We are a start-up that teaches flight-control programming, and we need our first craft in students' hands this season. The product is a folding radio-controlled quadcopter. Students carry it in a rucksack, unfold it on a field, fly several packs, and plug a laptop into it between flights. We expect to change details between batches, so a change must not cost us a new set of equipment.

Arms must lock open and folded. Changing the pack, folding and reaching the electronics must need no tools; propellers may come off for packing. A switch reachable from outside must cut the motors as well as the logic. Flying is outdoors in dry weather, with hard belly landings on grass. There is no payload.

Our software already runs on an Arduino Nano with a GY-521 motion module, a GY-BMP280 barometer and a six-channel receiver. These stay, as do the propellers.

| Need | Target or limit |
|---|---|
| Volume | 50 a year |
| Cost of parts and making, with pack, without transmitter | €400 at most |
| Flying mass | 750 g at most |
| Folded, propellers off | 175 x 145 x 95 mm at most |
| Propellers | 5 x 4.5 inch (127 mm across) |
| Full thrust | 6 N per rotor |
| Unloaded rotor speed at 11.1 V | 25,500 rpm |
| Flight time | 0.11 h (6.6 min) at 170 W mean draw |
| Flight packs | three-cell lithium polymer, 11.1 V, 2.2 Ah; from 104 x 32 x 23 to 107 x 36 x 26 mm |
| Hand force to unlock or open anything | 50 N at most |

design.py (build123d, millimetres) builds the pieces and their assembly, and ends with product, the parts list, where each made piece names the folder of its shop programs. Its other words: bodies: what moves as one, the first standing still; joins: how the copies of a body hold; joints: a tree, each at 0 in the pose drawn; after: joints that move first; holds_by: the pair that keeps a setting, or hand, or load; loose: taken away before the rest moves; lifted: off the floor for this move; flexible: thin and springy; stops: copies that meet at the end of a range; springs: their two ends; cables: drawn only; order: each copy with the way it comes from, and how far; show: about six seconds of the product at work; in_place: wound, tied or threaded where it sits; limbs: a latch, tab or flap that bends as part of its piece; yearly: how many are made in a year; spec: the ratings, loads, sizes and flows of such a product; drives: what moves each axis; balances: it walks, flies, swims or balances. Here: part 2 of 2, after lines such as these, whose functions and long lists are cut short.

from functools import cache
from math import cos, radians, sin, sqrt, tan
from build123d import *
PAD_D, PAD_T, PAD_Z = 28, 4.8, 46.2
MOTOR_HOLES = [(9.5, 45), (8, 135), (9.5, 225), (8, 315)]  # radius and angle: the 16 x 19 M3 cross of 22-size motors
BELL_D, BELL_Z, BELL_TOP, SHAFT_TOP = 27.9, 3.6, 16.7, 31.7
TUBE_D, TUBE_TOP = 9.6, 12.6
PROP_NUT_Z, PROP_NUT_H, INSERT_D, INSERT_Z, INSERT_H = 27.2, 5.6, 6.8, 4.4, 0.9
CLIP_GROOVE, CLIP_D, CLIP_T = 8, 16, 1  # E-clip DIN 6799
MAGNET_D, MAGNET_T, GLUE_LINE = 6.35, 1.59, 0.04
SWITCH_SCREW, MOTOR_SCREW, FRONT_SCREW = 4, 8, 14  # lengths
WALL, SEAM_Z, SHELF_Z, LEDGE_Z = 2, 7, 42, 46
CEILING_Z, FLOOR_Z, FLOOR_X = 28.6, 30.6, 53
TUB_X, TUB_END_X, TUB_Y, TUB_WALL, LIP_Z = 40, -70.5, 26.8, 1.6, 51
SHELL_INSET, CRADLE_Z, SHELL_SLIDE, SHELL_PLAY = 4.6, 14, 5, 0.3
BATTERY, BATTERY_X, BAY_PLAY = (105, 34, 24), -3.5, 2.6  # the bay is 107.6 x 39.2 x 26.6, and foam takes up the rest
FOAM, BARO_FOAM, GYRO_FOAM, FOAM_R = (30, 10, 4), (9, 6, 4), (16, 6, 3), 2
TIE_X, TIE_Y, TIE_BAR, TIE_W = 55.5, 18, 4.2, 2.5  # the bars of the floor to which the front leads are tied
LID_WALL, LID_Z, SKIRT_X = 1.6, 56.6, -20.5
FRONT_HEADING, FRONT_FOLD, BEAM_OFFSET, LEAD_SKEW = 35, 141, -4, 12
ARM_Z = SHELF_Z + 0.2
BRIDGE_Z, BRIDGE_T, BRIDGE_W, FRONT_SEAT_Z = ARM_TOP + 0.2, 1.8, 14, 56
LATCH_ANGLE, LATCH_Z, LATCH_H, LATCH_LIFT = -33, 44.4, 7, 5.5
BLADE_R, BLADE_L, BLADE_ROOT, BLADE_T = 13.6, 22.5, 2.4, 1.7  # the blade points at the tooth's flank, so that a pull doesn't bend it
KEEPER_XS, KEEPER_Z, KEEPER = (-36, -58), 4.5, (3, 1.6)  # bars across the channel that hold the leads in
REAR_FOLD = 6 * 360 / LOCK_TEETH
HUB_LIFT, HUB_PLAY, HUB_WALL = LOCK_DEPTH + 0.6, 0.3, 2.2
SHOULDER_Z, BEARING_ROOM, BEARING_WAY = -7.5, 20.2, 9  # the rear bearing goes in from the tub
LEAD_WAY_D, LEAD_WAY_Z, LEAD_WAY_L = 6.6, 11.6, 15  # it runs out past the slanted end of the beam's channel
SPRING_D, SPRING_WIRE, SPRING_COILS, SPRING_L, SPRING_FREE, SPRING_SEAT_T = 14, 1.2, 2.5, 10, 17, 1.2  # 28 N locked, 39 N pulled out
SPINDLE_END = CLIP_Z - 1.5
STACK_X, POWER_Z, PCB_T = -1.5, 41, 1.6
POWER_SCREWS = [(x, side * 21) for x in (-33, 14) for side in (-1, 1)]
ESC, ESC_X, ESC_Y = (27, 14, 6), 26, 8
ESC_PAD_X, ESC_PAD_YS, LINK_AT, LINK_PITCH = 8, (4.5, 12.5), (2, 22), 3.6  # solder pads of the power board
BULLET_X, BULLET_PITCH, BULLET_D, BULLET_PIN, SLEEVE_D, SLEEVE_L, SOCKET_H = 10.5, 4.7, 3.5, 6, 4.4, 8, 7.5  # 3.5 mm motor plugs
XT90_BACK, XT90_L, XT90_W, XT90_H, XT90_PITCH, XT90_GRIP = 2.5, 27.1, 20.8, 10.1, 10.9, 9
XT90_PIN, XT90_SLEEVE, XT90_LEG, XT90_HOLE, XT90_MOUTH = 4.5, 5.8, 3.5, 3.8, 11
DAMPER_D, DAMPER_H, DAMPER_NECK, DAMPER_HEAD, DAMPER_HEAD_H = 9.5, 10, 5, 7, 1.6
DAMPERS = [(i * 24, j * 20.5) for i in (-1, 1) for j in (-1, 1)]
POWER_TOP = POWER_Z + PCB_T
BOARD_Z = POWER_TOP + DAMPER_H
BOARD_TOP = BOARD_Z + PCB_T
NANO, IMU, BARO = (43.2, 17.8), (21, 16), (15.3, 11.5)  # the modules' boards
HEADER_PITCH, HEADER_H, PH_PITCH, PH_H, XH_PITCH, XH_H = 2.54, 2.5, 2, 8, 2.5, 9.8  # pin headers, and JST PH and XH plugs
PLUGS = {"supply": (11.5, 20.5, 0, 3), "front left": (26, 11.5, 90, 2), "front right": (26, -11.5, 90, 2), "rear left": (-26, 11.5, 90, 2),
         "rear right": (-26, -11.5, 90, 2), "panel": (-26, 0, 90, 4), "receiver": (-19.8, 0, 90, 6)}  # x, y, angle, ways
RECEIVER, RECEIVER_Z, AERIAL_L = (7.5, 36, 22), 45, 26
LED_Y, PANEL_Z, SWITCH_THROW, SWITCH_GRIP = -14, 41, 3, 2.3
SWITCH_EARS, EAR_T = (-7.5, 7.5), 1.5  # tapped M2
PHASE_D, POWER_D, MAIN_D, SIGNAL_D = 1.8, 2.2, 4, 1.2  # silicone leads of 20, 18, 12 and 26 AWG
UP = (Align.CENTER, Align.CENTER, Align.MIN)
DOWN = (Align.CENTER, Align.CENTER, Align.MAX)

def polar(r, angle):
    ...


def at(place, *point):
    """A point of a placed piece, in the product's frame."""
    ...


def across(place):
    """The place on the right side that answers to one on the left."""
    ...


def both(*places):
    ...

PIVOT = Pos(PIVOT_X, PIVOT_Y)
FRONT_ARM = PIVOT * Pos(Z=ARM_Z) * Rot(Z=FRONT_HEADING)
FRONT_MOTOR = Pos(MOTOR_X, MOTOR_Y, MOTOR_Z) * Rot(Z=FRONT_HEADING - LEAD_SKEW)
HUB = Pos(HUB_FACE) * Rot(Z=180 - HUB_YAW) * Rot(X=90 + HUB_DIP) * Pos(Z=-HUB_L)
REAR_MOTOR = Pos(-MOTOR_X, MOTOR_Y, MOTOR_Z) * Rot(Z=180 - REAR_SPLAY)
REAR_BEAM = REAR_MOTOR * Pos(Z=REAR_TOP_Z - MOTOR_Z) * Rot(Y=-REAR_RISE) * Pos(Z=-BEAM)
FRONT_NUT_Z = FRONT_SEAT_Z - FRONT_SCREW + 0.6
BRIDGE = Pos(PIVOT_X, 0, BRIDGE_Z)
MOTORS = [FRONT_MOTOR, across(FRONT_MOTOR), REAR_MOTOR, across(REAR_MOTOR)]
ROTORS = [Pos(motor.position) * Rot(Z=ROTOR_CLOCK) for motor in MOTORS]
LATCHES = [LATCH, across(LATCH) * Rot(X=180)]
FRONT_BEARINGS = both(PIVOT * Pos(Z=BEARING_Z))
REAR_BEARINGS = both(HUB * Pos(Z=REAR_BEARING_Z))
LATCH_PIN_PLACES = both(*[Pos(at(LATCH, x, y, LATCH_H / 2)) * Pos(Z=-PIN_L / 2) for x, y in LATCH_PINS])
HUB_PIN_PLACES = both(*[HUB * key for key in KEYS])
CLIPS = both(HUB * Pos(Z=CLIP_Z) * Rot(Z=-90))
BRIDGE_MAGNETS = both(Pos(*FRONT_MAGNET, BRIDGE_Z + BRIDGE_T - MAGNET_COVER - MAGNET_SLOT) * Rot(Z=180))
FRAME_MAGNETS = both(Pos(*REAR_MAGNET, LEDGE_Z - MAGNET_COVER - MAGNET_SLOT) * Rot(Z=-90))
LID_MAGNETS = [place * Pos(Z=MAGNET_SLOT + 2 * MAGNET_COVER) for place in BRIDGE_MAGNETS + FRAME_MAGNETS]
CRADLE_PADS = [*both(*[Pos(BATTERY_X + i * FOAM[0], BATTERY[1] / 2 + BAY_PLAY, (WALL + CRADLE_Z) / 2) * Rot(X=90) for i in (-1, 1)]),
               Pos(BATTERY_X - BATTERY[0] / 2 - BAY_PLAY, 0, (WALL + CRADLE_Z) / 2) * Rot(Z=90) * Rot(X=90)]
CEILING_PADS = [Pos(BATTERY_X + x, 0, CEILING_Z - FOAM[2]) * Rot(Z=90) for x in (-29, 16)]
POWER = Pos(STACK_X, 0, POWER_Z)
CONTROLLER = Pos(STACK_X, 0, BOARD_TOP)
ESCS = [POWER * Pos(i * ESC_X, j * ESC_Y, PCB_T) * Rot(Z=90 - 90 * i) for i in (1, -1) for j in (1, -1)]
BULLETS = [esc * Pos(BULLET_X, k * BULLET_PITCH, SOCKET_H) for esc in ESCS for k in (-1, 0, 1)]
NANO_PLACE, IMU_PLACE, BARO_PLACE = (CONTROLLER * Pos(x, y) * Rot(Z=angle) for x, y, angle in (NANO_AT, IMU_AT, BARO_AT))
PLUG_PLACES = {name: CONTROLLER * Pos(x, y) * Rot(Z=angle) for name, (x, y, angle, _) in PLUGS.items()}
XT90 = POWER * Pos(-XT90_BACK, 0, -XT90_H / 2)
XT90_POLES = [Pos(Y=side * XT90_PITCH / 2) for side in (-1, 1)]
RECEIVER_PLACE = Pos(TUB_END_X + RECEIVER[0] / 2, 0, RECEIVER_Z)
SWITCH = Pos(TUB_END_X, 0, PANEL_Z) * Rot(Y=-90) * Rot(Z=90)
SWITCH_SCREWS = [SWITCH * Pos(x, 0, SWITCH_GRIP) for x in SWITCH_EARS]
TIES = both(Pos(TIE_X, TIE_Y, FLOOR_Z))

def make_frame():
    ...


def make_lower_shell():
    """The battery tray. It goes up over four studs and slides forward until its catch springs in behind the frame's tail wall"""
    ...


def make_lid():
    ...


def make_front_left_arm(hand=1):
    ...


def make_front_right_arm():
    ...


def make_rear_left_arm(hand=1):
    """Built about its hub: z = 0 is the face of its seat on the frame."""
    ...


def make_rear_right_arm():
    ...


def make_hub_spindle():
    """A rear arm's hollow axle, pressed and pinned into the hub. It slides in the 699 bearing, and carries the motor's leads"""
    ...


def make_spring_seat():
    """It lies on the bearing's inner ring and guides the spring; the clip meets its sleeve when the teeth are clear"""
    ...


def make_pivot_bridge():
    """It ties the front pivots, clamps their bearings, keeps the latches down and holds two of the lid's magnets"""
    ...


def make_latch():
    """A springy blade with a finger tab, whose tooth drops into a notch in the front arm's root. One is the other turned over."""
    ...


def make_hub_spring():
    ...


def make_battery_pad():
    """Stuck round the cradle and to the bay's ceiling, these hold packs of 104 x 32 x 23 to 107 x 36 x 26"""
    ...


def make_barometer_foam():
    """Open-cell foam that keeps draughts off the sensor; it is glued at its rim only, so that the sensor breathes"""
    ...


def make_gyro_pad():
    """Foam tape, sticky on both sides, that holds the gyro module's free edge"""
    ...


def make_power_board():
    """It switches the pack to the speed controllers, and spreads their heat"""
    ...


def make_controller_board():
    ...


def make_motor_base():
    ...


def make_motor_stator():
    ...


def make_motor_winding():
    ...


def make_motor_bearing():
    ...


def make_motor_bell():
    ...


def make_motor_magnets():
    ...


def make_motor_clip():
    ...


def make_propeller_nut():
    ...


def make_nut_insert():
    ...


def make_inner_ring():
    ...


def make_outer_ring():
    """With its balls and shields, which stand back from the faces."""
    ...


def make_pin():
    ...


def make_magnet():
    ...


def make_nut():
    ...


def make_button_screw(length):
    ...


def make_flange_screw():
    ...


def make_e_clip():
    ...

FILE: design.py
def make_damper():
    """A hollow silicone ball, whose heads are pulled through the two boards."""
    neck, head, ball = DAMPER_NECK / 2, DAMPER_HEAD / 2, DAMPER_D / 2
    with BuildPart() as damper:
        with BuildSketch(Plane.XZ):
            with BuildLine():
                end = [(head, 0), (neck, 0), (neck, -PCB_T), (head, -PCB_T), (neck, -PCB_T - DAMPER_HEAD_H), (neck - 1, -PCB_T - DAMPER_HEAD_H), (neck - 1, 1)]
                for way in (end, [(r, DAMPER_H - z) for r, z in end]):
                    Polyline(*way)
                for (r, z), bulge in ((end[0], ball), (end[-1], ball - 1)):
                    ThreePointArc((r, z), (bulge, DAMPER_H / 2), (r, DAMPER_H - z))
            make_face()
        revolve(axis=Axis.Z)
    return damper.part


def make_pan_screw():
    with BuildPart() as screw:
        with BuildSketch(Plane.XZ):
            Polygon((0, -SWITCH_SCREW), (0.75, -SWITCH_SCREW), (1, 0.25 - SWITCH_SCREW), (1, 0), (2, 0), (2, 0.7), (1.2, 1.6), (0, 1.6), align=None)
        revolve(axis=Axis.Z)
        with Locations(Pos(Z=1.6), Pos(Z=1.6) * Rot(Z=90)):
            Box(2, 0.5, 0.9, align=DOWN, mode=Mode.SUBTRACT)
    return screw.part


def make_cable_tie():
    """Drawn tight round a bar of the floor and the three leads that lie on it."""
    with BuildPart() as tie:
        with BuildSketch(Plane.YZ) as loop:
            with Locations((0, CEILING_Z - FLOOR_Z)):
                Rectangle(TIE_BAR, FLOOR_Z - CEILING_Z + TIE_BAR / 2, align=(Align.CENTER, Align.MIN))
            with Locations((0, TIE_BAR / 2)):
                Circle(TIE_BAR / 2)
            inside = loop.sketch_local
            offset(amount=1)
            add(inside, mode=Mode.SUBTRACT)
        extrude(amount=TIE_W / 2, both=True)
        with Locations((0, 0, TIE_BAR)):
            Box(4.4, 4, 3.2, align=UP)
    return tie.part


def make_tapping_screw():
    with BuildPart() as screw:
        with BuildSketch(Plane.XZ):
            Polygon((0, -9.5), (0.3, -9.5), (1.45, -7.2), (1.45, 0), (2.75, 0), (2.75, 1.4), (1.8, 2.4), (0, 2.4), align=None)
        revolve(axis=Axis.Z)
        with Locations(Pos(Z=2.4), Pos(Z=2.4) * Rot(Z=90)):
            Box(3, 0.7, 1.3, align=DOWN, mode=Mode.SUBTRACT)
    return screw.part


# ---- Bought electrics
def make_battery():
    """With its balance lead and JST XH plug folded along its right side."""
    with BuildPart() as pack:
        Box(*BATTERY, align=UP)
        fillet(pack.edges(), 2)
        with Locations((2 - BATTERY[0] / 2, -BATTERY[1] / 2, BATTERY[2] - 6)):
            Box(30, 1.4, 6, align=(Align.MIN, Align.MAX, Align.CENTER))
            with Locations((30, 0)):
                Box(7.5, 4.1, 10.7, align=(Align.MIN, Align.MAX, Align.CENTER))
    return pack.part


def make_speed_controller():
    """Three sockets for the motor's plugs stand at its +x end."""
    with BuildPart() as esc:
        Box(*ESC, align=UP)
        fillet(esc.edges().filter_by(Axis.X), 1.5)
        with Locations(*[(BULLET_X, k * BULLET_PITCH, SOCKET_H) for k in (-1, 0, 1)]):
            Cylinder(SLEEVE_D / 2, SOCKET_H - 2, align=DOWN)
            Hole(BULLET_D / 2, BULLET_PIN + 0.3)
    return esc.part


def make_motor_plug():
    with BuildPart() as plug:
        Cylinder(BULLET_D / 2, BULLET_PIN, align=DOWN)
        chamfer(plug.edges().group_by(Axis.Z)[0], 0.6)
        Cylinder(SLEEVE_D / 2, SLEEVE_L, align=UP)
    return plug.part


def make_socket_contact():
    with BuildPart() as contact:
        with BuildSketch(Plane.YZ.offset(0.5)):
            Circle(XT90_PIN / 2)
        extrude(amount=XT90_L - 1.5)
        with Locations((XT90_BACK, 0)):
            Cylinder(XT90_LEG / 2, XT90_H / 2 + PCB_T + 0.8, align=UP)
    return contact.part


def make_battery_socket():
    contact = make_socket_contact()
    with BuildPart() as socket:
        with BuildSketch(Plane.YZ) as outline:
            Rectangle(XT90_W, XT90_H)
            chamfer(outline.vertices().group_by(Axis.X)[0], 2.4)
        extrude(amount=XT90_L)
        with BuildSketch(Plane.YZ.offset(XT90_L)) as mouth:
            Rectangle(XT90_W - 2, XT90_H - 2)
            chamfer(mouth.vertices().group_by(Axis.X)[0], 1.8)
        extrude(amount=-XT90_MOUTH, mode=Mode.SUBTRACT)
        with Locations(*XT90_POLES):
            add(contact, mode=Mode.SUBTRACT)
    return socket.part


def make_plug_contact():
    with BuildPart() as contact:
        with BuildSketch(Plane.YZ.offset(0.2 - XT90_MOUTH)):
            Circle(XT90_SLEEVE / 2)
        extrude(amount=XT90_MOUTH - 0.2 + XT90_GRIP)
        with BuildSketch(Plane.YZ):
            Circle(XT90_PIN / 2)
        extrude(amount=-XT90_MOUTH, mode=Mode.SUBTRACT)
    return contact.part


def make_battery_plug():
    with BuildPart() as plug:
        for inset, corner, length in ((0.4, 2.4, XT90_GRIP), (2.2, 1.8, 0.2 - XT90_MOUTH)):  # grip and nose
            with BuildSketch(Plane.YZ) as outline:
                Rectangle(XT90_W - inset, XT90_H - inset)
                chamfer(outline.vertices().group_by(Axis.X)[0], corner)
                with Locations(*[(pole.position.Y, 0) for pole in XT90_POLES]):
                    Circle(XT90_SLEEVE / 2, mode=Mode.SUBTRACT)
            extrude(amount=length)
    return plug.part


def make_microcontroller():
    with BuildPart() as module:
        with GridLocations(1, 6 * HEADER_PITCH, 1, 2):
            Box(15 * HEADER_PITCH, HEADER_PITCH, HEADER_H, align=UP)
        with Locations((0, 0, HEADER_H)):
            Box(*NANO, PCB_T, align=UP)
        with Locations((0, 0, HEADER_H + PCB_T)):
            with Locations((NANO[0] / 2 - 3, 0)):
                Box(9, 7.7, 4, align=UP)  # mini USB socket
            with Locations(Pos(4, 0) * Rot(Z=45)):
                Box(7, 7, 1, align=UP)
            with Locations((-6, 0)):
                Box(3.5, 6, 2, align=UP)  # reset button
    return module.part


def make_sensor_module(size, ways, chip):
    """Chip up, with the pins along its -y edge: VCC is the one at -x, and GND, SCL and SDA follow."""
    with BuildPart() as module:
        with Locations((0, (HEADER_PITCH - size[1]) / 2)):
            Box(ways * HEADER_PITCH, HEADER_PITCH, HEADER_H, align=UP)
        with Locations((0, 0, HEADER_H)):
            Box(*size, PCB_T, align=UP)
        with Locations((0, 0, HEADER_H + PCB_T)):
            Box(*chip, align=UP)
    return module.part


def make_plug(ways, pitch=PH_PITCH, width=4.5, high=PH_H):
    with BuildPart() as plug:
        Box((ways + 1) * pitch - 0.1, width, high - 2, align=UP)
        with Locations((0, 0, high - 2)):
            Box((ways + 1) * pitch - 0.4, width - 1.1, 2, align=UP)
    return plug.part


def make_receiver():
    side, z = RECEIVER[1] / 2, RECEIVER[2] - 8
    with BuildPart() as receiver:
        Box(*RECEIVER, align=UP)
        fillet(receiver.edges().filter_by(Axis.X), 2)
        with BuildLine():  # its aerial, bent along the tub
            FilletPolyline((0, side, z), (0, side + 5, z), (AERIAL_L, side + 5, z), radius=4)
        with BuildSketch(Plane.XZ.offset(-side)):
            with Locations((0, z)):
                Circle(0.55)
        sweep()
    return receiver.part


def make_switch_body():
    with BuildPart() as switch:
        Box(19.5, 5.7, 0.5, align=DOWN)
        with Locations(*[(x, 0) for x in SWITCH_EARS]):
            Cylinder(1.55, EAR_T, align=DOWN)
            Hole(1)
        Box(11.6, 5.7, 5.5, align=DOWN)
        with Locations((0, 0, -5.5)):
            with GridLocations(3, 1, 3, 1):
                Box(0.6, 1.6, 2.5, align=DOWN)
        Box(3 + SWITCH_THROW, 3.1, 3, align=DOWN, mode=Mode.SUBTRACT)
        with Locations((0, 0, -1)):
            Box(6.2 + SWITCH_THROW, 4.1, 2, align=DOWN, mode=Mode.SUBTRACT)
    return switch.part


def make_switch_slider():
    with BuildPart() as slider:
        with Locations((0, 0, -1.05)):
            Box(6, 4, 1.9, align=DOWN)
            Box(3, 3, 8, align=UP)
    return slider.part


def make_lamp():
    with BuildPart() as lamp:
        Cylinder(1.5, 5.15, align=UP)
        fillet(lamp.edges().group_by(Axis.Z)[-1], 1.35)
        Cylinder(1.9, 1, align=UP)
        Box(3, 0.5, 4, align=DOWN)
    return lamp.part


if __name__ == "__main__":
    latch, spindle, spring_seat, spring, e_clip = make_latch(), make_hub_spindle(), make_spring_seat(), make_hub_spring(), make_e_clip()
    base, stator, winding, motor_bearing = make_motor_base(), make_motor_stator(), make_motor_winding(), make_motor_bearing()
    bell, rotor_magnets, clip, propeller_nut = make_motor_bell(), make_motor_magnets(), make_motor_clip(), make_propeller_nut()
    inner_ring, outer_ring, pin, magnet, nut = make_inner_ring(), make_outer_ring(), make_pin(), make_magnet(), make_nut()
    motor_screw, front_screw, battery_pad, damper, motor_plug = make_flange_screw(), make_button_screw(FRONT_SCREW), make_battery_pad(), make_damper(), make_motor_plug()
    tapping_screw, pan_screw, tie = make_tapping_screw(), make_pan_screw(), make_cable_tie()
    speed_controller, small_plug, nut_insert = make_speed_controller(), make_plug(2), make_nut_insert()
    socket_contact, plug_contact = make_socket_contact(), make_plug_contact()
    assembly = Compound(children=[
        Location() * make_frame(),  # Frame-1
        Location() * make_lower_shell(),  # Lower shell-1
        Location() * make_lid(),  # Lid-1
        BRIDGE * make_pivot_bridge(),  # Pivot bridge-1
        FRONT_ARM * make_front_left_arm(),  # Front left arm-1
        across(FRONT_ARM) * make_front_right_arm(),  # Front right arm-1
        HUB * make_rear_left_arm(),  # Rear left arm-1
        across(HUB) * make_rear_right_arm(),  # Rear right arm-1
        *[place * latch for place in LATCHES],  # Latch
        *[place * spindle for place in both(HUB)],  # Hub spindle
        *[place * Rot(X=180) * spring_seat for place in REAR_BEARINGS],  # Spring seat
        *[place * Pos(Z=CLIP_T) * spring for place in CLIPS],  # Hub spring
        *[place * e_clip for place in CLIPS],  # E-clip
        *[place * inner_ring for place in FRONT_BEARINGS + REAR_BEARINGS],  # Bearing inner ring
        *[place * outer_ring for place in FRONT_BEARINGS + REAR_BEARINGS],  # Bearing outer ring
        *[place * pin for place in LATCH_PIN_PLACES + HUB_PIN_PLACES],  # Pin
        *[place * Pos(Z=GLUE_LINE) * magnet for place in BRIDGE_MAGNETS + FRAME_MAGNETS + LID_MAGNETS],  # Magnet
        *[place * front_screw for place in both(PIVOT * Pos(Z=FRONT_SEAT_Z))],  # Front pivot screw, nylon patch
        *[place * nut for place in both(PIVOT * Pos(Z=FRONT_NUT_Z))],  # Nut
        *[place * base for place in MOTORS],  # Motor base
        *[place * stator for place in MOTORS],  # Motor stator
        *[place * winding for place in MOTORS],  # Motor winding
        *[place * Pos(Z=z) * motor_bearing for place in MOTORS for z in (1, TUBE_TOP - 4)],  # Motor bearing
        *[place * bell for place in ROTORS],  # Motor bell
        *[place * rotor_magnets for place in ROTORS],  # Motor magnets
        *[place * clip for place in ROTORS],  # Motor clip
        *[place * Pos(Z=PROP_NUT_Z) * propeller_nut for place in ROTORS],  # Propeller nut
        *[place * Pos(Z=PROP_NUT_Z + INSERT_Z) * nut_insert for place in ROTORS],  # Lock nut insert
        *[place * Pos(*polar(*hole), -PAD_T) * Rot(X=180) * motor_screw for place in MOTORS for hole in MOTOR_HOLES],  # Motor screw, nylon patch
        Pos(BATTERY_X, 0, WALL) * make_battery(),  # Battery-1
        *[place * battery_pad for place in CRADLE_PADS + CEILING_PADS],  # Battery pad
        POWER * make_power_board(),  # Power board-1
        *[place * speed_controller for place in ESCS],  # Speed controller
        *[place * motor_plug for place in BULLETS],  # Motor plug
        XT90 * make_battery_socket(),  # Battery socket-1
        *[XT90 * pole * socket_contact for pole in XT90_POLES],  # Socket contact
        XT90 * Pos(X=XT90_L) * make_battery_plug(),  # Battery plug-1
        *[XT90 * Pos(X=XT90_L) * pole * plug_contact for pole in XT90_POLES],  # Plug contact
        *[POWER * Pos(x, y, PCB_T) * tapping_screw for x, y in POWER_SCREWS],  # Board screw
        *[POWER * Pos(x, y, PCB_T) * damper for x, y in DAMPERS],  # Damper
        CONTROLLER * Pos(Z=-PCB_T) * make_controller_board(),  # Controller board-1
        NANO_PLACE * make_microcontroller(),  # Microcontroller module-1
        IMU_PLACE * make_sensor_module(IMU, 8, (4, 4, 0.9)),  # Gyro module-1
        IMU_PLACE * Pos(Y=(IMU[1] - GYRO_FOAM[1]) / 2 - 1) * make_gyro_pad(),  # Gyro pad-1
        BARO_PLACE * make_sensor_module(BARO, 6, (2.5, 2, 0.9)),  # Barometer module-1
        BARO_PLACE * Pos(Z=HEADER_H + PCB_T) * make_barometer_foam(),  # Barometer foam-1
        PLUG_PLACES["supply"] * make_plug(3, XH_PITCH, 5.75, XH_H),  # Supply plug-1
        *[PLUG_PLACES[name] * small_plug for name in PLUGS if PLUGS[name][3] == 2],  # Two-way plug
        PLUG_PLACES["panel"] * make_plug(4),  # Panel plug-1
        PLUG_PLACES["receiver"] * make_plug(6),  # Receiver plug-1
        RECEIVER_PLACE * make_receiver(),  # Receiver-1
        SWITCH * make_switch_body(),  # Switch body-1
        SWITCH * Pos(X=SWITCH_THROW / 2) * make_switch_slider(),  # Switch slider-1
        *[place * pan_screw for place in SWITCH_SCREWS],  # Switch screw, nylon patch
        *[place * tie for place in TIES],  # Cable tie
        Pos(TUB_END_X + 1, LED_Y, PANEL_Z) * Rot(Y=-90) * Rot(Z=90) * make_lamp(),  # Status LED-1
    ])


# ---- Leads
def headings(points):
    """The way a smooth lead runs at each of its points."""
    steps = [b - a for a, b in zip(points, points[1:])]
    inner = [(a / a.length ** 2 + b / b.length ** 2).normalized() for a, b in zip(steps, steps[1:])]
    ends = [(2 * step * step.dot(way) / step.length ** 2 - way) for step, way in ((steps[0], inner[0]), (steps[-1], inner[-1]))]
    return [ends[0], *inner, ends[1]]


def lead(d, colour, points, bodies=None):
    points = [Vector(p) for p in points]
    rounded = lambda v: [round(c, 2) for c in v]
    return {"d": d, "finish": f"{colour} rubber", "through": [[body, rounded(p), rounded(way)] for body, p, way in zip(bodies or ["frame"] * len(points), points, headings(points))]}


def bow(start, first, second, r):
    """A quarter circle that sets out one way and ends the other."""
    return [Vector(start) + Vector(first) * r * sin(radians(a)) + Vector(second) * r * (1 - cos(radians(a))) for a in (0, 45, 90)]


def arch(start, end):
    """Half a circle that rises from one point and comes down on another."""
    start, end = Vector(start), Vector(end)
    middle, half = (start + end) / 2, (end - start) / 2
    return [middle - half * cos(radians(a)) + Vector(0, 0, half.length * sin(radians(a))) for a in (0, 45, 90, 135, 180)]


def phase_leads(corner, motor, on_arm, on_frame, sags):
    """A motor's three leads, drawn on the left side: abreast where they leave it, then in a bundle, and each to its plug. sags lifts each in its loop."""
    path = [at(motor, *p) for p in MOTOR_EXIT] + on_arm + [Vector(p) for p in on_frame]
    side, leads = Plane(motor).y_dir, [[], [], []]
    for n, (point, way) in enumerate(zip(path, headings(path))):
        side = (side - way * side.dot(way)).normalized()
        bundled = min(max((n - len(MOTOR_EXIT) - 1) / 4, 0), 1)
        for k, points in zip((-1, 0, 1), leads):
            points.append(point + side * k * (2 - bundled) + way.cross(side) * bundled * (-0.55 if k else 1.15) + Vector(0, 0, sags.get((n - len(MOTOR_EXIT), k), 0)))
    front = "front" in corner
    plugs = sorted((at(place, 0, 0, SLEEVE_L) for place in (BULLETS[:3] if front else BULLETS[6:9])), key=lambda p: -p.Y if front else p.Y)
    leads = [points + arch(points[-1], plug)[1:] for points, plug in zip(sorted(leads, key=lambda points: points[-1].Y), plugs)]
    bodies = [f"{corner} arm"] * (len(path) - len(on_frame)) + ["frame"] * (len(on_frame) + 4)
    return [lead(PHASE_D, "black", [(p.X, -p.Y if "right" in corner else p.Y, p.Z) for p in points], bodies) for points in leads]


def plug_top(plug, shift=0):
    return at(PLUG_PLACES[plug], shift, 0, XH_H if plug == "supply" else PH_H)


def panel_lead(shift, x, y):
    """From the panel plug over the rear motors' leads, and down to a tag at the tail."""
    over = bow(plug_top("panel", shift), (0, 0, 1), (-1, 0, 0), 5.5)
    down = bow((x + 4, y, PANEL_Z + 4), (0, 0, -1), (-1, 0, 0), 4)
    return [*over, (-41, shift, over[-1].Z), *bow((-50, shift, over[-1].Z), (-1, 0, 0), (0, 0, -1), 7.5), (-58.5, (shift + 2 * y) / 3, 52.5), *down]


MOTOR_EXIT = [(-9.3, 0, 1.6), (-13.7, 0, -0.2), (-15.5, 0, -4.6), (-13.6, 0, -9.3)]
BULLET_TOP = POWER_TOP + SOCKET_H + SLEEVE_L
FRONT_LOOPS = {  # along the arm, across it, and z
    "left": [(78.5, -5.8, 34.5), (82, -6, 26.5), (79, -2.8, 19), (71, 1.5, 15.3), (61, 3.6, 17), (48, 3.8, 22), (32, 0.8, 32.5)],
    "right": [(80, -5, 35.5), (86.5, -3, 27.5), (86, -1, 18.5), (77, 0, 14.5), (64, 0, 17.5), (48, -1, 25), (31, -3, 34.5)]}
FRONT_ROOT = [(20, -3.8, 41.8), (12.5, -4, 44.4), (6.5, -5.6, 43.6)]
FRONT_INSIDE = [(62.6, 25.8, 40), (61.6, 22.2, 35.5), (TIE_X, TIE_Y, FLOOR_Z + TIE_BAR / 2), (48.5, 17.8, 35), (40, 19, 36.8), (34.4, 21, 40.2), (32.6, 23.6, 47), (32.5, 24.4, BULLET_TOP)]
REAR_LOOP = [(-7.5, 0, -12), (0, 0.5, -12), (4.6, 1, -14.2), (6.3, 1.5, -18.5), (4.4, 2, -22.8), (-1, 2, -24.6), (-12, 1, -20)]
REAR_RUN = [(-26, 0, 3), (KEEPER_XS[0] + 2, 0, 8.4), (-46, 0, 8.8), (KEEPER_XS[1], 0, 8.8), (-68, 0, 7.5)]
REAR_HUB = [(13, 0.3, LEAD_WAY_Z), *bow((6, 0, LEAD_WAY_Z), (-1, 0, 0), (0, 0, -1), 6), (0, 0, 0)]
REAR_INSIDE = [at(HUB, 0, 0, SPINDLE_END / 2), at(HUB, 0, 0, SPINDLE_END), (-52.3, 7.8, 42.4), (-52, 6.2, 48), (-51, 7, BULLET_TOP)]
PLUG_END_X = at(XT90, XT90_L + XT90_GRIP, 0, 0).X
PACK_LEADS = {  # from the plug round into the room beside the pack, and back to its tail; so long that the tray can lie beside the craft
    "red": [(PLUG_END_X, XT90_PITCH / 2, XT90.position.Z), (38.5, 6.8, 33.6), (42.4, 13.4, 30), (39, 20.8, 25.2), (30, 22.6, 21), (18, 22.8, 18), (-10, 22.8, 17), (-35, 22.5, 17), (-53, 17, 17)],
    "black": [(PLUG_END_X, -XT90_PITCH / 2, XT90.position.Z), (42, -2, 35), (47, 8, 33.3), (44.5, 18.5, 30.6), (34, 23.4, 27.3), (18, 23.5, 23), (-10, 23.5, 21.5), (-35, 22.5, 21.3), (-53, 17, 21.3)]}

# Rail VBAT: the 3S pack, 11.1 V, good for 110 A, through two 12 AWG leads and the XT90 plug (90 A lasting, 120 A at peak) to the power board.
#   The motors take 15 A in hover, 64 A at full throttle and 100 A while all four spin up.
#   Each speed controller (30 A) is soldered to that board by two 18 AWG leads, and drives its motor (16 A, 25 A at peak) through three plugs and 20 AWG leads.
# Rail VIN: 11.1 V, 0.15 A, through a 0.5 A fuse on the power board to the controller's J1, the only XH plug, then through D1 to the Nano.
# Rail 5 V: the Nano's regulator, 0.1 A, for the gyro and the receiver (J7, four channels to D8 - D11).
# Rail 3.3 V: the Nano's second regulator, 5 mA, for the barometer and the sensors' side of the I2C bus, which two MOSFETs shift to 5 V for A4 and A5.
# D4 - D7 pulse the speed controllers through J2 - J5, each by a twin lead of signal and ground; A0 reads the pack, and D12 warns by the LED (J6) when it is low.
# Stop: the slide switch (J6, then the third core of J1) drives three MOSFETs in the pack's minus on the power board. Off, or with a lead broken,
#   they cut the speed controllers and the logic from the pack, and nothing drains it. There are no brakes or encoders.
# A flight pack has no fuse or cut-off of its own; it comes out by hand for a balance charger.
CABLES = [
    *[cable for side in ("left", "right") for cable in phase_leads(
        f"front {side}", FRONT_MOTOR, [at(FRONT_ARM, u, v, z - ARM_Z) for u, v, z in FRONT_LOOPS[side] + FRONT_ROOT], FRONT_INSIDE,
        {(3, -1): 2.5, (4, -1): 7, (5, -1): 8, (6, -1): 4, (3, 0): 1.5, (4, 0): 2.5})],
    *[cable for side in ("left", "right") for cable in phase_leads(
        f"rear {side}", REAR_MOTOR, [at(place, *p) for place, points in ((REAR_MOTOR, REAR_LOOP), (REAR_BEAM, REAR_RUN), (HUB, REAR_HUB)) for p in points], REAR_INSIDE, {})],
    *[lead(POWER_D, colour, [at(POWER, i * x, j * y, PCB_T + POWER_D / 2 + z) for x, z in ((ESC_X - ESC[0] / 2, 0.4), (ESC_PAD_X + 1, 0.05), (ESC_PAD_X - 1, 0))])
      for i in (-1, 1) for j in (-1, 1) for colour, y in zip(("red", "black"), ESC_PAD_YS)],
    *[lead(MAIN_D, colour, points) for colour, points in PACK_LEADS.items()],
    *[lead(SIGNAL_D, "white", [*arch(plug_top(corner), at(POWER, x, y, BOARD_TOP + PH_H - POWER_Z)), at(POWER, x, y, BOARD_Z - POWER_Z), at(POWER, x, y, PCB_T + ESC[2])])
      for corner, x, y in (("front left", 32, 6), ("front right", 32, -6), ("rear left", -32, 6), ("rear right", -32, -6))],
    *[lead(SIGNAL_D, colour, [*arch(plug_top("supply", k * XH_PITCH), at(CONTROLLER, 8 + k * 3, 28, XH_H)), at(CONTROLLER, 4.5 + k * 3.3, 27.5, -2),
                              at(POWER, LINK_AT[0] + k * LINK_PITCH, LINK_AT[1] + 1.2, 6), at(POWER, LINK_AT[0] + k * LINK_PITCH, LINK_AT[1], PCB_T)])
      for k, colour in ((-1, "red"), (0, "black"), (1, "blue"))],
    *[lead(SIGNAL_D, colour, panel_lead(shift, TUB_END_X + x, y))
      for colour, shift, x, y in (("red", 3, 8, 3), ("blue", 1, 8, 0), ("yellow", -1, 5, LED_Y + 1.2), ("black", -3, 5, LED_Y - 1.2))],
    *[lead(SIGNAL_D, colour, [*bow(plug_top("receiver", y), (0, 0, 1), (-1, 0, 0), 8), (-42, y, 70.2), (-53, y, 69.2), (-59, y, 65.6), at(RECEIVER_PLACE, RECEIVER[0] / 2, y, RECEIVER[2] - 2.5)])
      for y, colour in zip(range(-5, 6, PH_PITCH), ("red", "black", "white", "yellow", "green", "blue"))],
]

# ---- The product
CORNERS = ["front left", "front right", "rear left", "rear right"]
ARMS = [f"{corner.capitalize()} arm-1" for corner in CORNERS]
RED, GOLD = "#d6503c plastic", "#c47e42 plastic"
MOTOR = "brushless outrunner motor 2205, 2300 rpm/V, 12N14P, 3S, 25 A"
BEARING = "ball bearing 699, 9 x 20 x 6"
LOCK_NUT = "flanged nylon-insert lock nut M5, anodised aluminium"
SLIDE_SWITCH = "slide switch SS12F15, 30 V 0.5 A"
XT90_MALE, XT90_FEMALE = "XT90PW connector, male, right-angle, 90 A, 120 A peak", "XT90 connector, female, 90 A, 120 A peak"
FOLD_AXES = [Vector(0, 0, 1), Vector(0, 0, -1), -Plane(HUB).z_dir, Plane(across(HUB)).z_dir]
SPIN = [-1, 1, 1, -1]  # diagonal rotors turn the same way


def copies(name, first, last=None):
    return [f"{name}-{n}" for n in range(first, (last or first) + 1)]


def stator_parts(n):
    return [f"Motor base-{n}", f"Motor stator-{n}", f"Motor winding-{n}", *copies("Motor bearing", 2 * n - 1, 2 * n)]


def rotor_parts(n):
    return [f"Motor bell-{n}", f"Motor magnets-{n}", f"Motor clip-{n}"]


def nut_parts(n):
    return [f"Propeller nut-{n}", f"Lock nut insert-{n}"]


def motor_screws(n):
    return copies("Motor screw, nylon patch", 4 * n - 3, 4 * n)


def put(names, way, travel=40):
    return {"put": names, "from": list(way), "travel": travel}


def arm_steps(n, *hinge):
    return {"group": f"{CORNERS[n - 1]} arm", "steps": [
        {"put": [ARMS[n - 1]]}, *hinge,
        put(stator_parts(n) + rotor_parts(n), (0, 0, 1)),
        put(motor_screws(n), (0, 0, -1), 20),
        put(nut_parts(n), (0, 0, 1), 15)]}


def bearing(n):
    return [f"Bearing outer ring-{n}", f"Bearing inner ring-{n}"]


def from_tub(names, way, travel):
    """Down into the tub, then outward along a hub's axis."""
    return {"put": names, "path": [list(-way * travel), [0, 0, 35]]}


def rear_steps(k):
    way, down = HUB_WAYS[k], Plane(HUB_PIN_PLACES[2 * k]).z_dir
    return [from_tub(bearing(k + 3), way, BEARING_WAY - 0.5),
            arm_steps(k + 3, put([f"Hub spindle-{k + 1}"], -way, 20), put(copies("Pin", 5 + 2 * k, 6 + 2 * k), down, 20)),
            put([f"@{CORNERS[k + 2]} arm"], way),
            from_tub([f"Spring seat-{k + 1}"], way, 15), from_tub([f"Hub spring-{k + 1}"], way, 14),
            put([f"E-clip-{k + 1}"], -Plane(CLIPS[k]).x_dir, 25)]


BOARD_PLUGS = ["Supply plug-1", *copies("Two-way plug", 1, 4), "Panel plug-1", "Receiver plug-1"]
HUB_WAYS = [Plane(place).z_dir for place in both(HUB)]
FOLDED = {**{f"front {side} fold": FRONT_FOLD for side in ("left", "right")}, **{f"rear {side} fold": REAR_FOLD for side in ("left", "right")}}
RELEASED = {**{f"{side} latch": LATCH_LIFT for side in ("left", "right")}, **{f"rear {side} release": HUB_LIFT for side in ("left", "right")}}

product = {
    "name": "Folding printed quadcopter",
    "yearly": 50,
    "pieces": {
        "Frame": {"folder": "frame", "material": "PETG", "finish": GOLD},  # it bears the warmth of the speed controllers
        "Lower shell": {"folder": "lower_shell", "material": "PETG", "finish": GOLD},
        "Lid": {"folder": "lid", "material": "PLA", "finish": RED},
        "Pivot bridge": {"folder": "pivot_bridge", "material": "PLA", "finish": RED},
        **{f"{corner.capitalize()} arm": {"folder": f"{corner.replace(' ', '_')}_arm", "material": "PETG", "finish": RED} for corner in CORNERS},  # PLA would soften under the motors
        "Hub spindle": {"folder": "hub_spindle", "material": "stainless steel 303", "finish": "steel"},
        "Spring seat": {"folder": "spring_seat", "material": "PETG", "finish": "black plastic"},
        "Latch": {"folder": "latch", "material": "PETG", "finish": "black plastic"},
        "Hub spring": {"folder": "hub_spring", "material": "spring steel", "finish": "steel"},
        "Battery pad": {"folder": "battery_pad", "material": "foam", "finish": "dark grey foam"},
        "Barometer foam": {"folder": "barometer_foam", "material": "foam", "finish": "dark grey foam"},
        "Gyro pad": {"folder": "gyro_pad", "material": "foam", "finish": "dark grey foam"},
        "Power board": {"folder": "power_board", "material": "FR4", "finish": "green plastic"},
        "Controller board": {"folder": "controller_board", "material": "FR4", "finish": "green plastic"},
        "Bearing inner ring": {"bought": BEARING, "material": "steel", "finish": "steel", "grams": 2.3},
        "Bearing outer ring": {"bought": BEARING, "material": "steel", "finish": "steel", "grams": 5.2},
        "Pin": {"bought": "ISO2338 2.5x8"},
        "E-clip": {"bought": "DIN6799 8"},
        "Damper": {"bought": "anti-vibration ball for flight controllers, 9.5 x 10, 1 N/mm", "material": "silicone", "finish": "blue rubber", "grams": 0.4},
        "Magnet": {"bought": "MAGNET 6.35x1.59"},
        # The screws lock by a nylon patch, since a liquid locker would crack the prints
        "Front pivot screw, nylon patch": {"bought": "ISO7380 M3x14", "finish": "blackened steel"},
        "Motor screw, nylon patch": {"bought": "flanged button head screw ISO 7380-2, M3 x 8, 10.9", "material": "steel", "finish": "blackened steel", "grams": 0.7,
                                     "threads": [{"male": True, "d": 3, "pitch": 0.5, "from": [0, 0, 0], "to": [0, 0, -MOTOR_SCREW]}]},
        "Switch screw, nylon patch": {"bought": "ISO7045 M2x4", "finish": "blackened steel"},
        "Cable tie": {"bought": "cable tie 2.5 x 100, nylon", "material": "PA6", "finish": "black plastic", "grams": 0.1, "flexible": True},
        "Board screw": {"bought": "TAPPING 2.9x9.5"},
        "Nut": {"bought": "ISO4032 M3"},
        "Motor base": {"bought": MOTOR, "material": "aluminium", "finish": "#a01c18 paint", "grams": 3.8,
                       "threads": [{"male": False, "d": 3, "pitch": 0.5, "from": [*polar(*hole), 0], "to": [*polar(*hole), 3.2]} for hole in MOTOR_HOLES]},
        "Motor stator": {"bought": MOTOR, "material": "steel", "finish": "grey paint", "grams": 6},

        "Motor winding": {"bought": MOTOR, "material": "copper", "finish": "copper", "grams": 4.8},
        "Motor bearing": {"bought": MOTOR, "material": "steel", "finish": "steel", "grams": 0.8},
        "Motor bell": {"bought": MOTOR, "material": "aluminium", "finish": "black paint", "grams": 9,
                       "threads": [{"male": True, "d": 5, "pitch": 0.8, "from": [0, 0, SHAFT_TOP], "to": [0, 0, BELL_TOP + 4]}]},
        "Motor magnets": {"bought": MOTOR, "material": "steel", "finish": "nickel", "grams": 4.2},
        "Motor clip": {"bought": MOTOR, "material": "steel", "finish": "steel", "grams": 0.1},
        "Lock nut insert": {"bought": LOCK_NUT, "material": "PA6", "finish": "white plastic", "grams": 0.02},
        "Propeller nut": {"bought": LOCK_NUT, "material": "aluminium", "finish": "#b8201a paint", "grams": 0.7,
                          "threads": [{"male": False, "d": 5, "pitch": 0.8, "from": [0, 0, 0], "to": [0, 0, INSERT_Z]}]},
        "Battery": {"bought": "LiPo battery 3S 11.1 V 2.2 Ah 50C, with balance lead", "material": "plastic", "finish": "blue plastic", "grams": 180},
        "Speed controller": {"bought": "brushless speed controller (ESC) 30 A, 2-4S, with 3.5 mm motor sockets", "material": "plastic", "finish": "black plastic", "grams": 10},
        "Motor plug": {"bought": "bullet connector 3.5 mm, male, 40 A, in a coloured sleeve", "material": "brass", "finish": "brass", "grams": 0.6},
        "Battery socket": {"bought": XT90_MALE, "material": "PA6", "finish": "yellow plastic", "grams": 3},
        "Socket contact": {"bought": XT90_MALE, "material": "brass", "finish": "brass", "grams": 3},
        "Battery plug": {"bought": XT90_FEMALE, "material": "PA6", "finish": "yellow plastic", "grams": 2.5},
        "Plug contact": {"bought": XT90_FEMALE, "material": "brass", "finish": "brass", "grams": 2.3},
        "Microcontroller module": {"bought": "Arduino Nano v3 module, 7-12 V", "material": "FR4", "finish": "blue plastic", "grams": 7},
        "Gyro module": {"bought": "GY-521 module, MPU-6050 gyro and accelerometer, 5 V", "material": "FR4", "finish": "blue plastic", "grams": 2.1},
        "Barometer module": {"bought": "GY-BMP280 barometer module, 6 pins, 3.3 V", "material": "FR4", "finish": "purple plastic", "grams": 1.2},
        "Supply plug": {"bought": "JST XH header with keyed plug, 3-way, 3 A", "material": "plastic", "finish": "white plastic", "grams": 0.5},
        "Two-way plug": {"bought": "JST PH header with keyed plug, 2-way, 2 A", "material": "plastic", "finish": "white plastic", "grams": 0.2},
        "Panel plug": {"bought": "JST PH header with keyed plug, 4-way, 2 A", "material": "plastic", "finish": "white plastic", "grams": 0.4},
        "Receiver plug": {"bought": "JST PH header with keyed plug, 6-way, 2 A", "material": "plastic", "finish": "white plastic", "grams": 0.6},
        "Receiver": {"bought": "radio receiver 2.4 GHz, 6 channels, 5 V", "material": "plastic", "finish": "dark grey plastic", "grams": 6},
        "Switch body": {"bought": SLIDE_SWITCH, "material": "steel", "finish": "steel", "grams": 1,
                        "threads": [{"male": False, "d": 2, "pitch": 0.4, "from": [x, 0, 0], "to": [x, 0, -EAR_T]} for x in SWITCH_EARS]},
        "Switch slider": {"bought": SLIDE_SWITCH, "material": "plastic", "finish": "black plastic", "grams": 0.1},
        "Status LED": {"bought": "LED 3", "finish": "red plastic"},
    },
    "bodies": {
        "frame": [],
        "lid": ["Lid-1", *copies("Magnet", 5, 8)],
        **{f"{corner} arm": [ARMS[n - 1], *stator_parts(n), *motor_screws(n),
                             *([f"Bearing outer ring-{n}"] if n < 3 else [f"Hub spindle-{n - 2}", f"E-clip-{n - 2}", *copies("Pin", 2 * n - 1, 2 * n)])] for n, corner in enumerate(CORNERS, 1)},
        **{f"{corner} inner ring": [f"Bearing inner ring-{n}", f"Spring seat-{n - 2}"] for n, corner in enumerate(CORNERS, 1) if n > 2},
        **{f"{corner} rotor": rotor_parts(n) + nut_parts(n) for n, corner in enumerate(CORNERS, 1)},
        "switch slider": ["Switch slider-1"],
    },
    "joins": [
        *[[f"Bearing outer ring-{n}", ARMS[n - 1], "press"] for n in (1, 2)],
        *[[name, "Frame-1", "glue"] for name in copies("Bearing outer ring", 3, 4)],  # on a shoulder, against which the spring presses it
        *[[name, "Frame-1", "glue"] for name in copies("Nut", 1, 2)],
        *[[name, "Frame-1", "press"] for name in copies("Pin", 1, 4)],
        *[[name, ARMS[n + 1], "press"] for n in (1, 2) for name in [f"Hub spindle-{n}", *copies("Pin", 2 * n + 3, 2 * n + 4)]],
        *[[f"E-clip-{n}", f"Hub spindle-{n}", "snap"] for n in (1, 2)],
        ["Lower shell-1", "Frame-1", "snap"],  # its hooks carry the pack, and its catch keeps them on their studs
        *[[name, "Frame-1", "tie"] for name in copies("Cable tie", 1, 2)],
        *[[f"Magnet-{n}", home, "glue"] for n, home in enumerate(["Pivot bridge-1"] * 2 + ["Frame-1"] * 2 + ["Lid-1"] * 4, 1)],
        *[[name, "Power board-1", "glue"] for name in copies("Speed controller", 1, 4)],  # thermal tape, which peels off
        *[[name, "Frame-1", "glue"] for name in ["Receiver-1", *copies("Battery pad", 6, 7), "Status LED-1"]],
        *[[name, "Lower shell-1", "glue"] for name in copies("Battery pad", 1, 5)],
        *[[name, board, "snap"] for name in copies("Damper", 1, 4) for board in ("Power board-1", "Controller board-1")],
        *[["Gyro pad-1", name, "glue"] for name in ("Controller board-1", "Gyro module-1")],
        # Of each plug only the header is soldered; the housing on the leads pulls out of it
        *[[name, "Controller board-1", "solder"] for name in ["Microcontroller module-1", "Gyro module-1", "Barometer module-1", *BOARD_PLUGS]],
        ["Barometer foam-1", "Barometer module-1", "glue"],
        *[[f"Socket contact-{n}", "Power board-1", "solder"] for n in (1, 2)],
        *[[f"Plug contact-{n}", f"Socket contact-{n}", "press"] for n in (1, 2)],  # sprung contacts, which part by hand
        *[[f"Motor plug-{n + 1}", f"Speed controller-{n // 3 + 1}", "press"] for n in range(len(BULLETS))],
    ],
    "limbs": [{"name": f"{side} latch", "of": f"Latch-{n}", "box": [[2, -5, -LATCH_H], [BLADE_L + 6, 9, LATCH_H]],
                 "at": at(place, 2, 0, 0), "axis": Plane(place).z_dir, "range": [0, LATCH_LIFT]} for n, side, place in zip((1, 2), ("left", "right"), LATCHES)],
    "joints": [
        *[{"name": f"front {side} fold", "type": "hinge", "on": "frame", "moves": f"front {side} arm", "at": FRONT_BEARINGS[k].position, "axis": FOLD_AXES[k],
           "range": [0, FRONT_FOLD], "after": {f"{side} latch": LATCH_LIFT}, "holds_by": [f"Latch-{k + 1}", ARMS[k]]} for k, side in enumerate(("left", "right"))],
        *[{"name": f"rear {side} fold", "type": "hinge", "on": "frame", "moves": f"rear {side} inner ring", "at": REAR_BEARINGS[k].position, "axis": FOLD_AXES[k + 2],
           "range": [0, REAR_FOLD], "after": {f"rear {side} release": HUB_LIFT}, "holds_by": ["Frame-1", ARMS[k + 2]], "lifted": True} for k, side in enumerate(("left", "right"))],
        *[{"name": f"rear {side} release", "type": "slide", "on": f"rear {side} inner ring", "moves": f"rear {side} arm", "at": REAR_BEARINGS[k].position, "axis": HUB_WAYS[k],
           "range": [0, HUB_LIFT]} for k, side in enumerate(("left", "right"))],
        *[{"name": f"{corner} rotor", "type": "hinge", "on": f"{corner} arm", "moves": f"{corner} rotor", "at": motor.position, "axis": [0, 0, spin]}
          for corner, motor, spin in zip(CORNERS, MOTORS, SPIN)],
        {"name": "lid", "type": "slide", "on": "frame", "moves": "lid", "at": [0, 0, LID_Z], "axis": [0, 0, 1], "range": [0, 40], "loose": True, "holds_by": ["Magnet-7", "Magnet-3"]},
        {"name": "power switch", "type": "slide", "on": "frame", "moves": "switch slider", "at": SWITCH.position, "axis": -Plane(SWITCH).x_dir, "range": [0, SWITCH_THROW]},
    ],
    "stops": [
        *[{"joint": f"front {side} fold", "at": end, "between": [ARMS[k], "Frame-1"]} for k, side in enumerate(("left", "right")) for end in (0, FRONT_FOLD)],
        *[{"joint": f"rear {side} fold", "at": end, "between": [ARMS[k + 2], "Frame-1"]} for k, side in enumerate(("left", "right")) for end in (0, REAR_FOLD)],
        *[{"joint": f"rear {side} release", "at": 0, "between": [ARMS[k + 2], "Frame-1"]} for k, side in enumerate(("left", "right"))],
        *[{"joint": f"rear {side} release", "at": HUB_LIFT, "between": [f"E-clip-{k + 1}", f"Spring seat-{k + 1}"]} for k, side in enumerate(("left", "right"))],
    ],
    "springs": [{"copy": f"Hub spring-{k + 1}", "from": [f"rear {side} inner ring", at(CLIPS[k], 0, 0, CLIP_T + SPRING_L)], "to": [f"rear {side} arm", at(CLIPS[k], 0, 0, CLIP_T)]}
                for k, side in enumerate(("left", "right"))],
    # 4.2 mN m an ampere: 12 A lasting and 25 A at peak; 25,500 rpm unloaded at 11.1 V
    "drives": [{"joint": f"{corner} rotor", "by": [f"Motor stator-{n}", f"Motor magnets-{n}"], "rated": 0.05, "peak": 0.1, "speed": 153000} for n, corner in enumerate(CORNERS, 1)],
    "balances": True,
    "cables": CABLES,
    "order": [
        {"put": ["Frame-1"]},
        put(["Magnet-3"], (0, -1, 0), 14), put(["Magnet-4"], (0, 1, 0), 14),
        put(copies("Nut", 1, 2), (0, 0, -1)),
        put(copies("Pin", 1, 4), (0, 0, 1), 20),
        put(copies("Latch", 1, 2), (0, 0, 1), 20),
        arm_steps(1, put(bearing(1), (0, 0, 1), 20)), put(["@front left arm"], (0, 0, 1)),
        arm_steps(2, put(bearing(2), (0, 0, 1), 20)), put(["@front right arm"], (0, 0, 1)),
        {"group": "bridge", "steps": [{"put": ["Pivot bridge-1"]}, put(copies("Magnet", 1, 2), (-1, 0, 0), 14)]},
        put(["@bridge"], (0, 0, 1), 20),
        put(copies("Front pivot screw, nylon patch", 1, 2), (0, 0, 1), 20),
        {"put": ["Switch body-1", "Switch slider-1"], "path": [[10, 0, 0], [0, 0, 30]]},
        put(copies("Switch screw, nylon patch", 1, 2), (-1, 0, 0), 12),
        {"put": ["Status LED-1"], "path": [[8, 0, 0], [0, 0, 30]]},
        *rear_steps(0), *rear_steps(1),
        {"put": copies("Cable tie", 1, 2), "in_place": "tied"},
        put(["Receiver-1"], (0, 0, 1)),
        {"group": "power stage", "steps": [  # soldered on the bench, all from above; it comes out whole once its plugs are pulled
            {"put": ["Power board-1"]},
            put(["Battery socket-1", *copies("Socket contact", 1, 2)], (0, 0, -1), 15),
            put(copies("Speed controller", 1, 4), (0, 0, 1), 15),
            put(copies("Damper", 1, 4), (0, 0, 1), 15)]},
        put(["@power stage"], (0, 0, 1)),
        put(copies("Board screw", 1, 4), (0, 0, 1), 30),
        put(copies("Motor plug", 1, len(BULLETS)), (0, 0, 1), 20),
        {"group": "controller", "steps": [
            {"put": ["Controller board-1"]},
            put([*BOARD_PLUGS, "Gyro pad-1"], (0, 0, 1), 15),
            put(["Microcontroller module-1", "Gyro module-1", "Barometer module-1"], (0, 0, 1), 15),
            put(["Barometer foam-1"], (0, 0, 1), 15)]},
        put(["@controller"], (0, 0, 1)),
        put(copies("Battery pad", 6, 7), (0, 0, -1)),
        {"put": ["Battery plug-1", *copies("Plug contact", 1, 2)], "path": [[XT90_MOUTH + 0.2, 0, 0], [0, 0, -40]]},
        {"group": "battery tray", "steps": [{"put": ["Lower shell-1"]}, put(copies("Battery pad", 1, 5), (0, 0, 1), 20), put(["Battery-1"], (0, 0, 1), 20)]},
        {"put": ["@battery tray"], "path": [[-SHELL_SLIDE, 0, 0], [0, 0, -30]]},
        {"group": "lid", "steps": [{"put": ["Lid-1"]}, put(copies("Magnet", 5, 6), (-1, 0, 0), 10), put(["Magnet-7"], (0, -1, 0), 10), put(["Magnet-8"], (0, 1, 0), 10)]},
        put(["@lid"], (0, 0, 1)),
    ],
    "show": [
        {"move": {f"{corner} rotor": 2160 for corner in CORNERS}, "seconds": 2, "steady": True},
        {"move": RELEASED, "seconds": 0.3},
        {"move": FOLDED, "seconds": 1.6},
        {"move": dict.fromkeys(FOLDED, 0), "seconds": 1.6},
        {"move": dict.fromkeys(RELEASED, 0), "seconds": 0.3},
        {"move": {f"{corner} rotor": 3600 for corner in CORNERS}, "seconds": 1.2, "steady": True},
    ],
    "spec": {
        "grams": 650,
        "volts": 11.1, "watts": 170, "run_hours": 0.11, "rpm": 25500,
        "loads": [{"on": f"Motor base-{n}", "newtons": 6, "way": [0, 0, 1], "at": motor.position} for n, motor in enumerate(MOTORS, 1)],  # full thrust on 5 x 4.5 inch propellers
    },
}
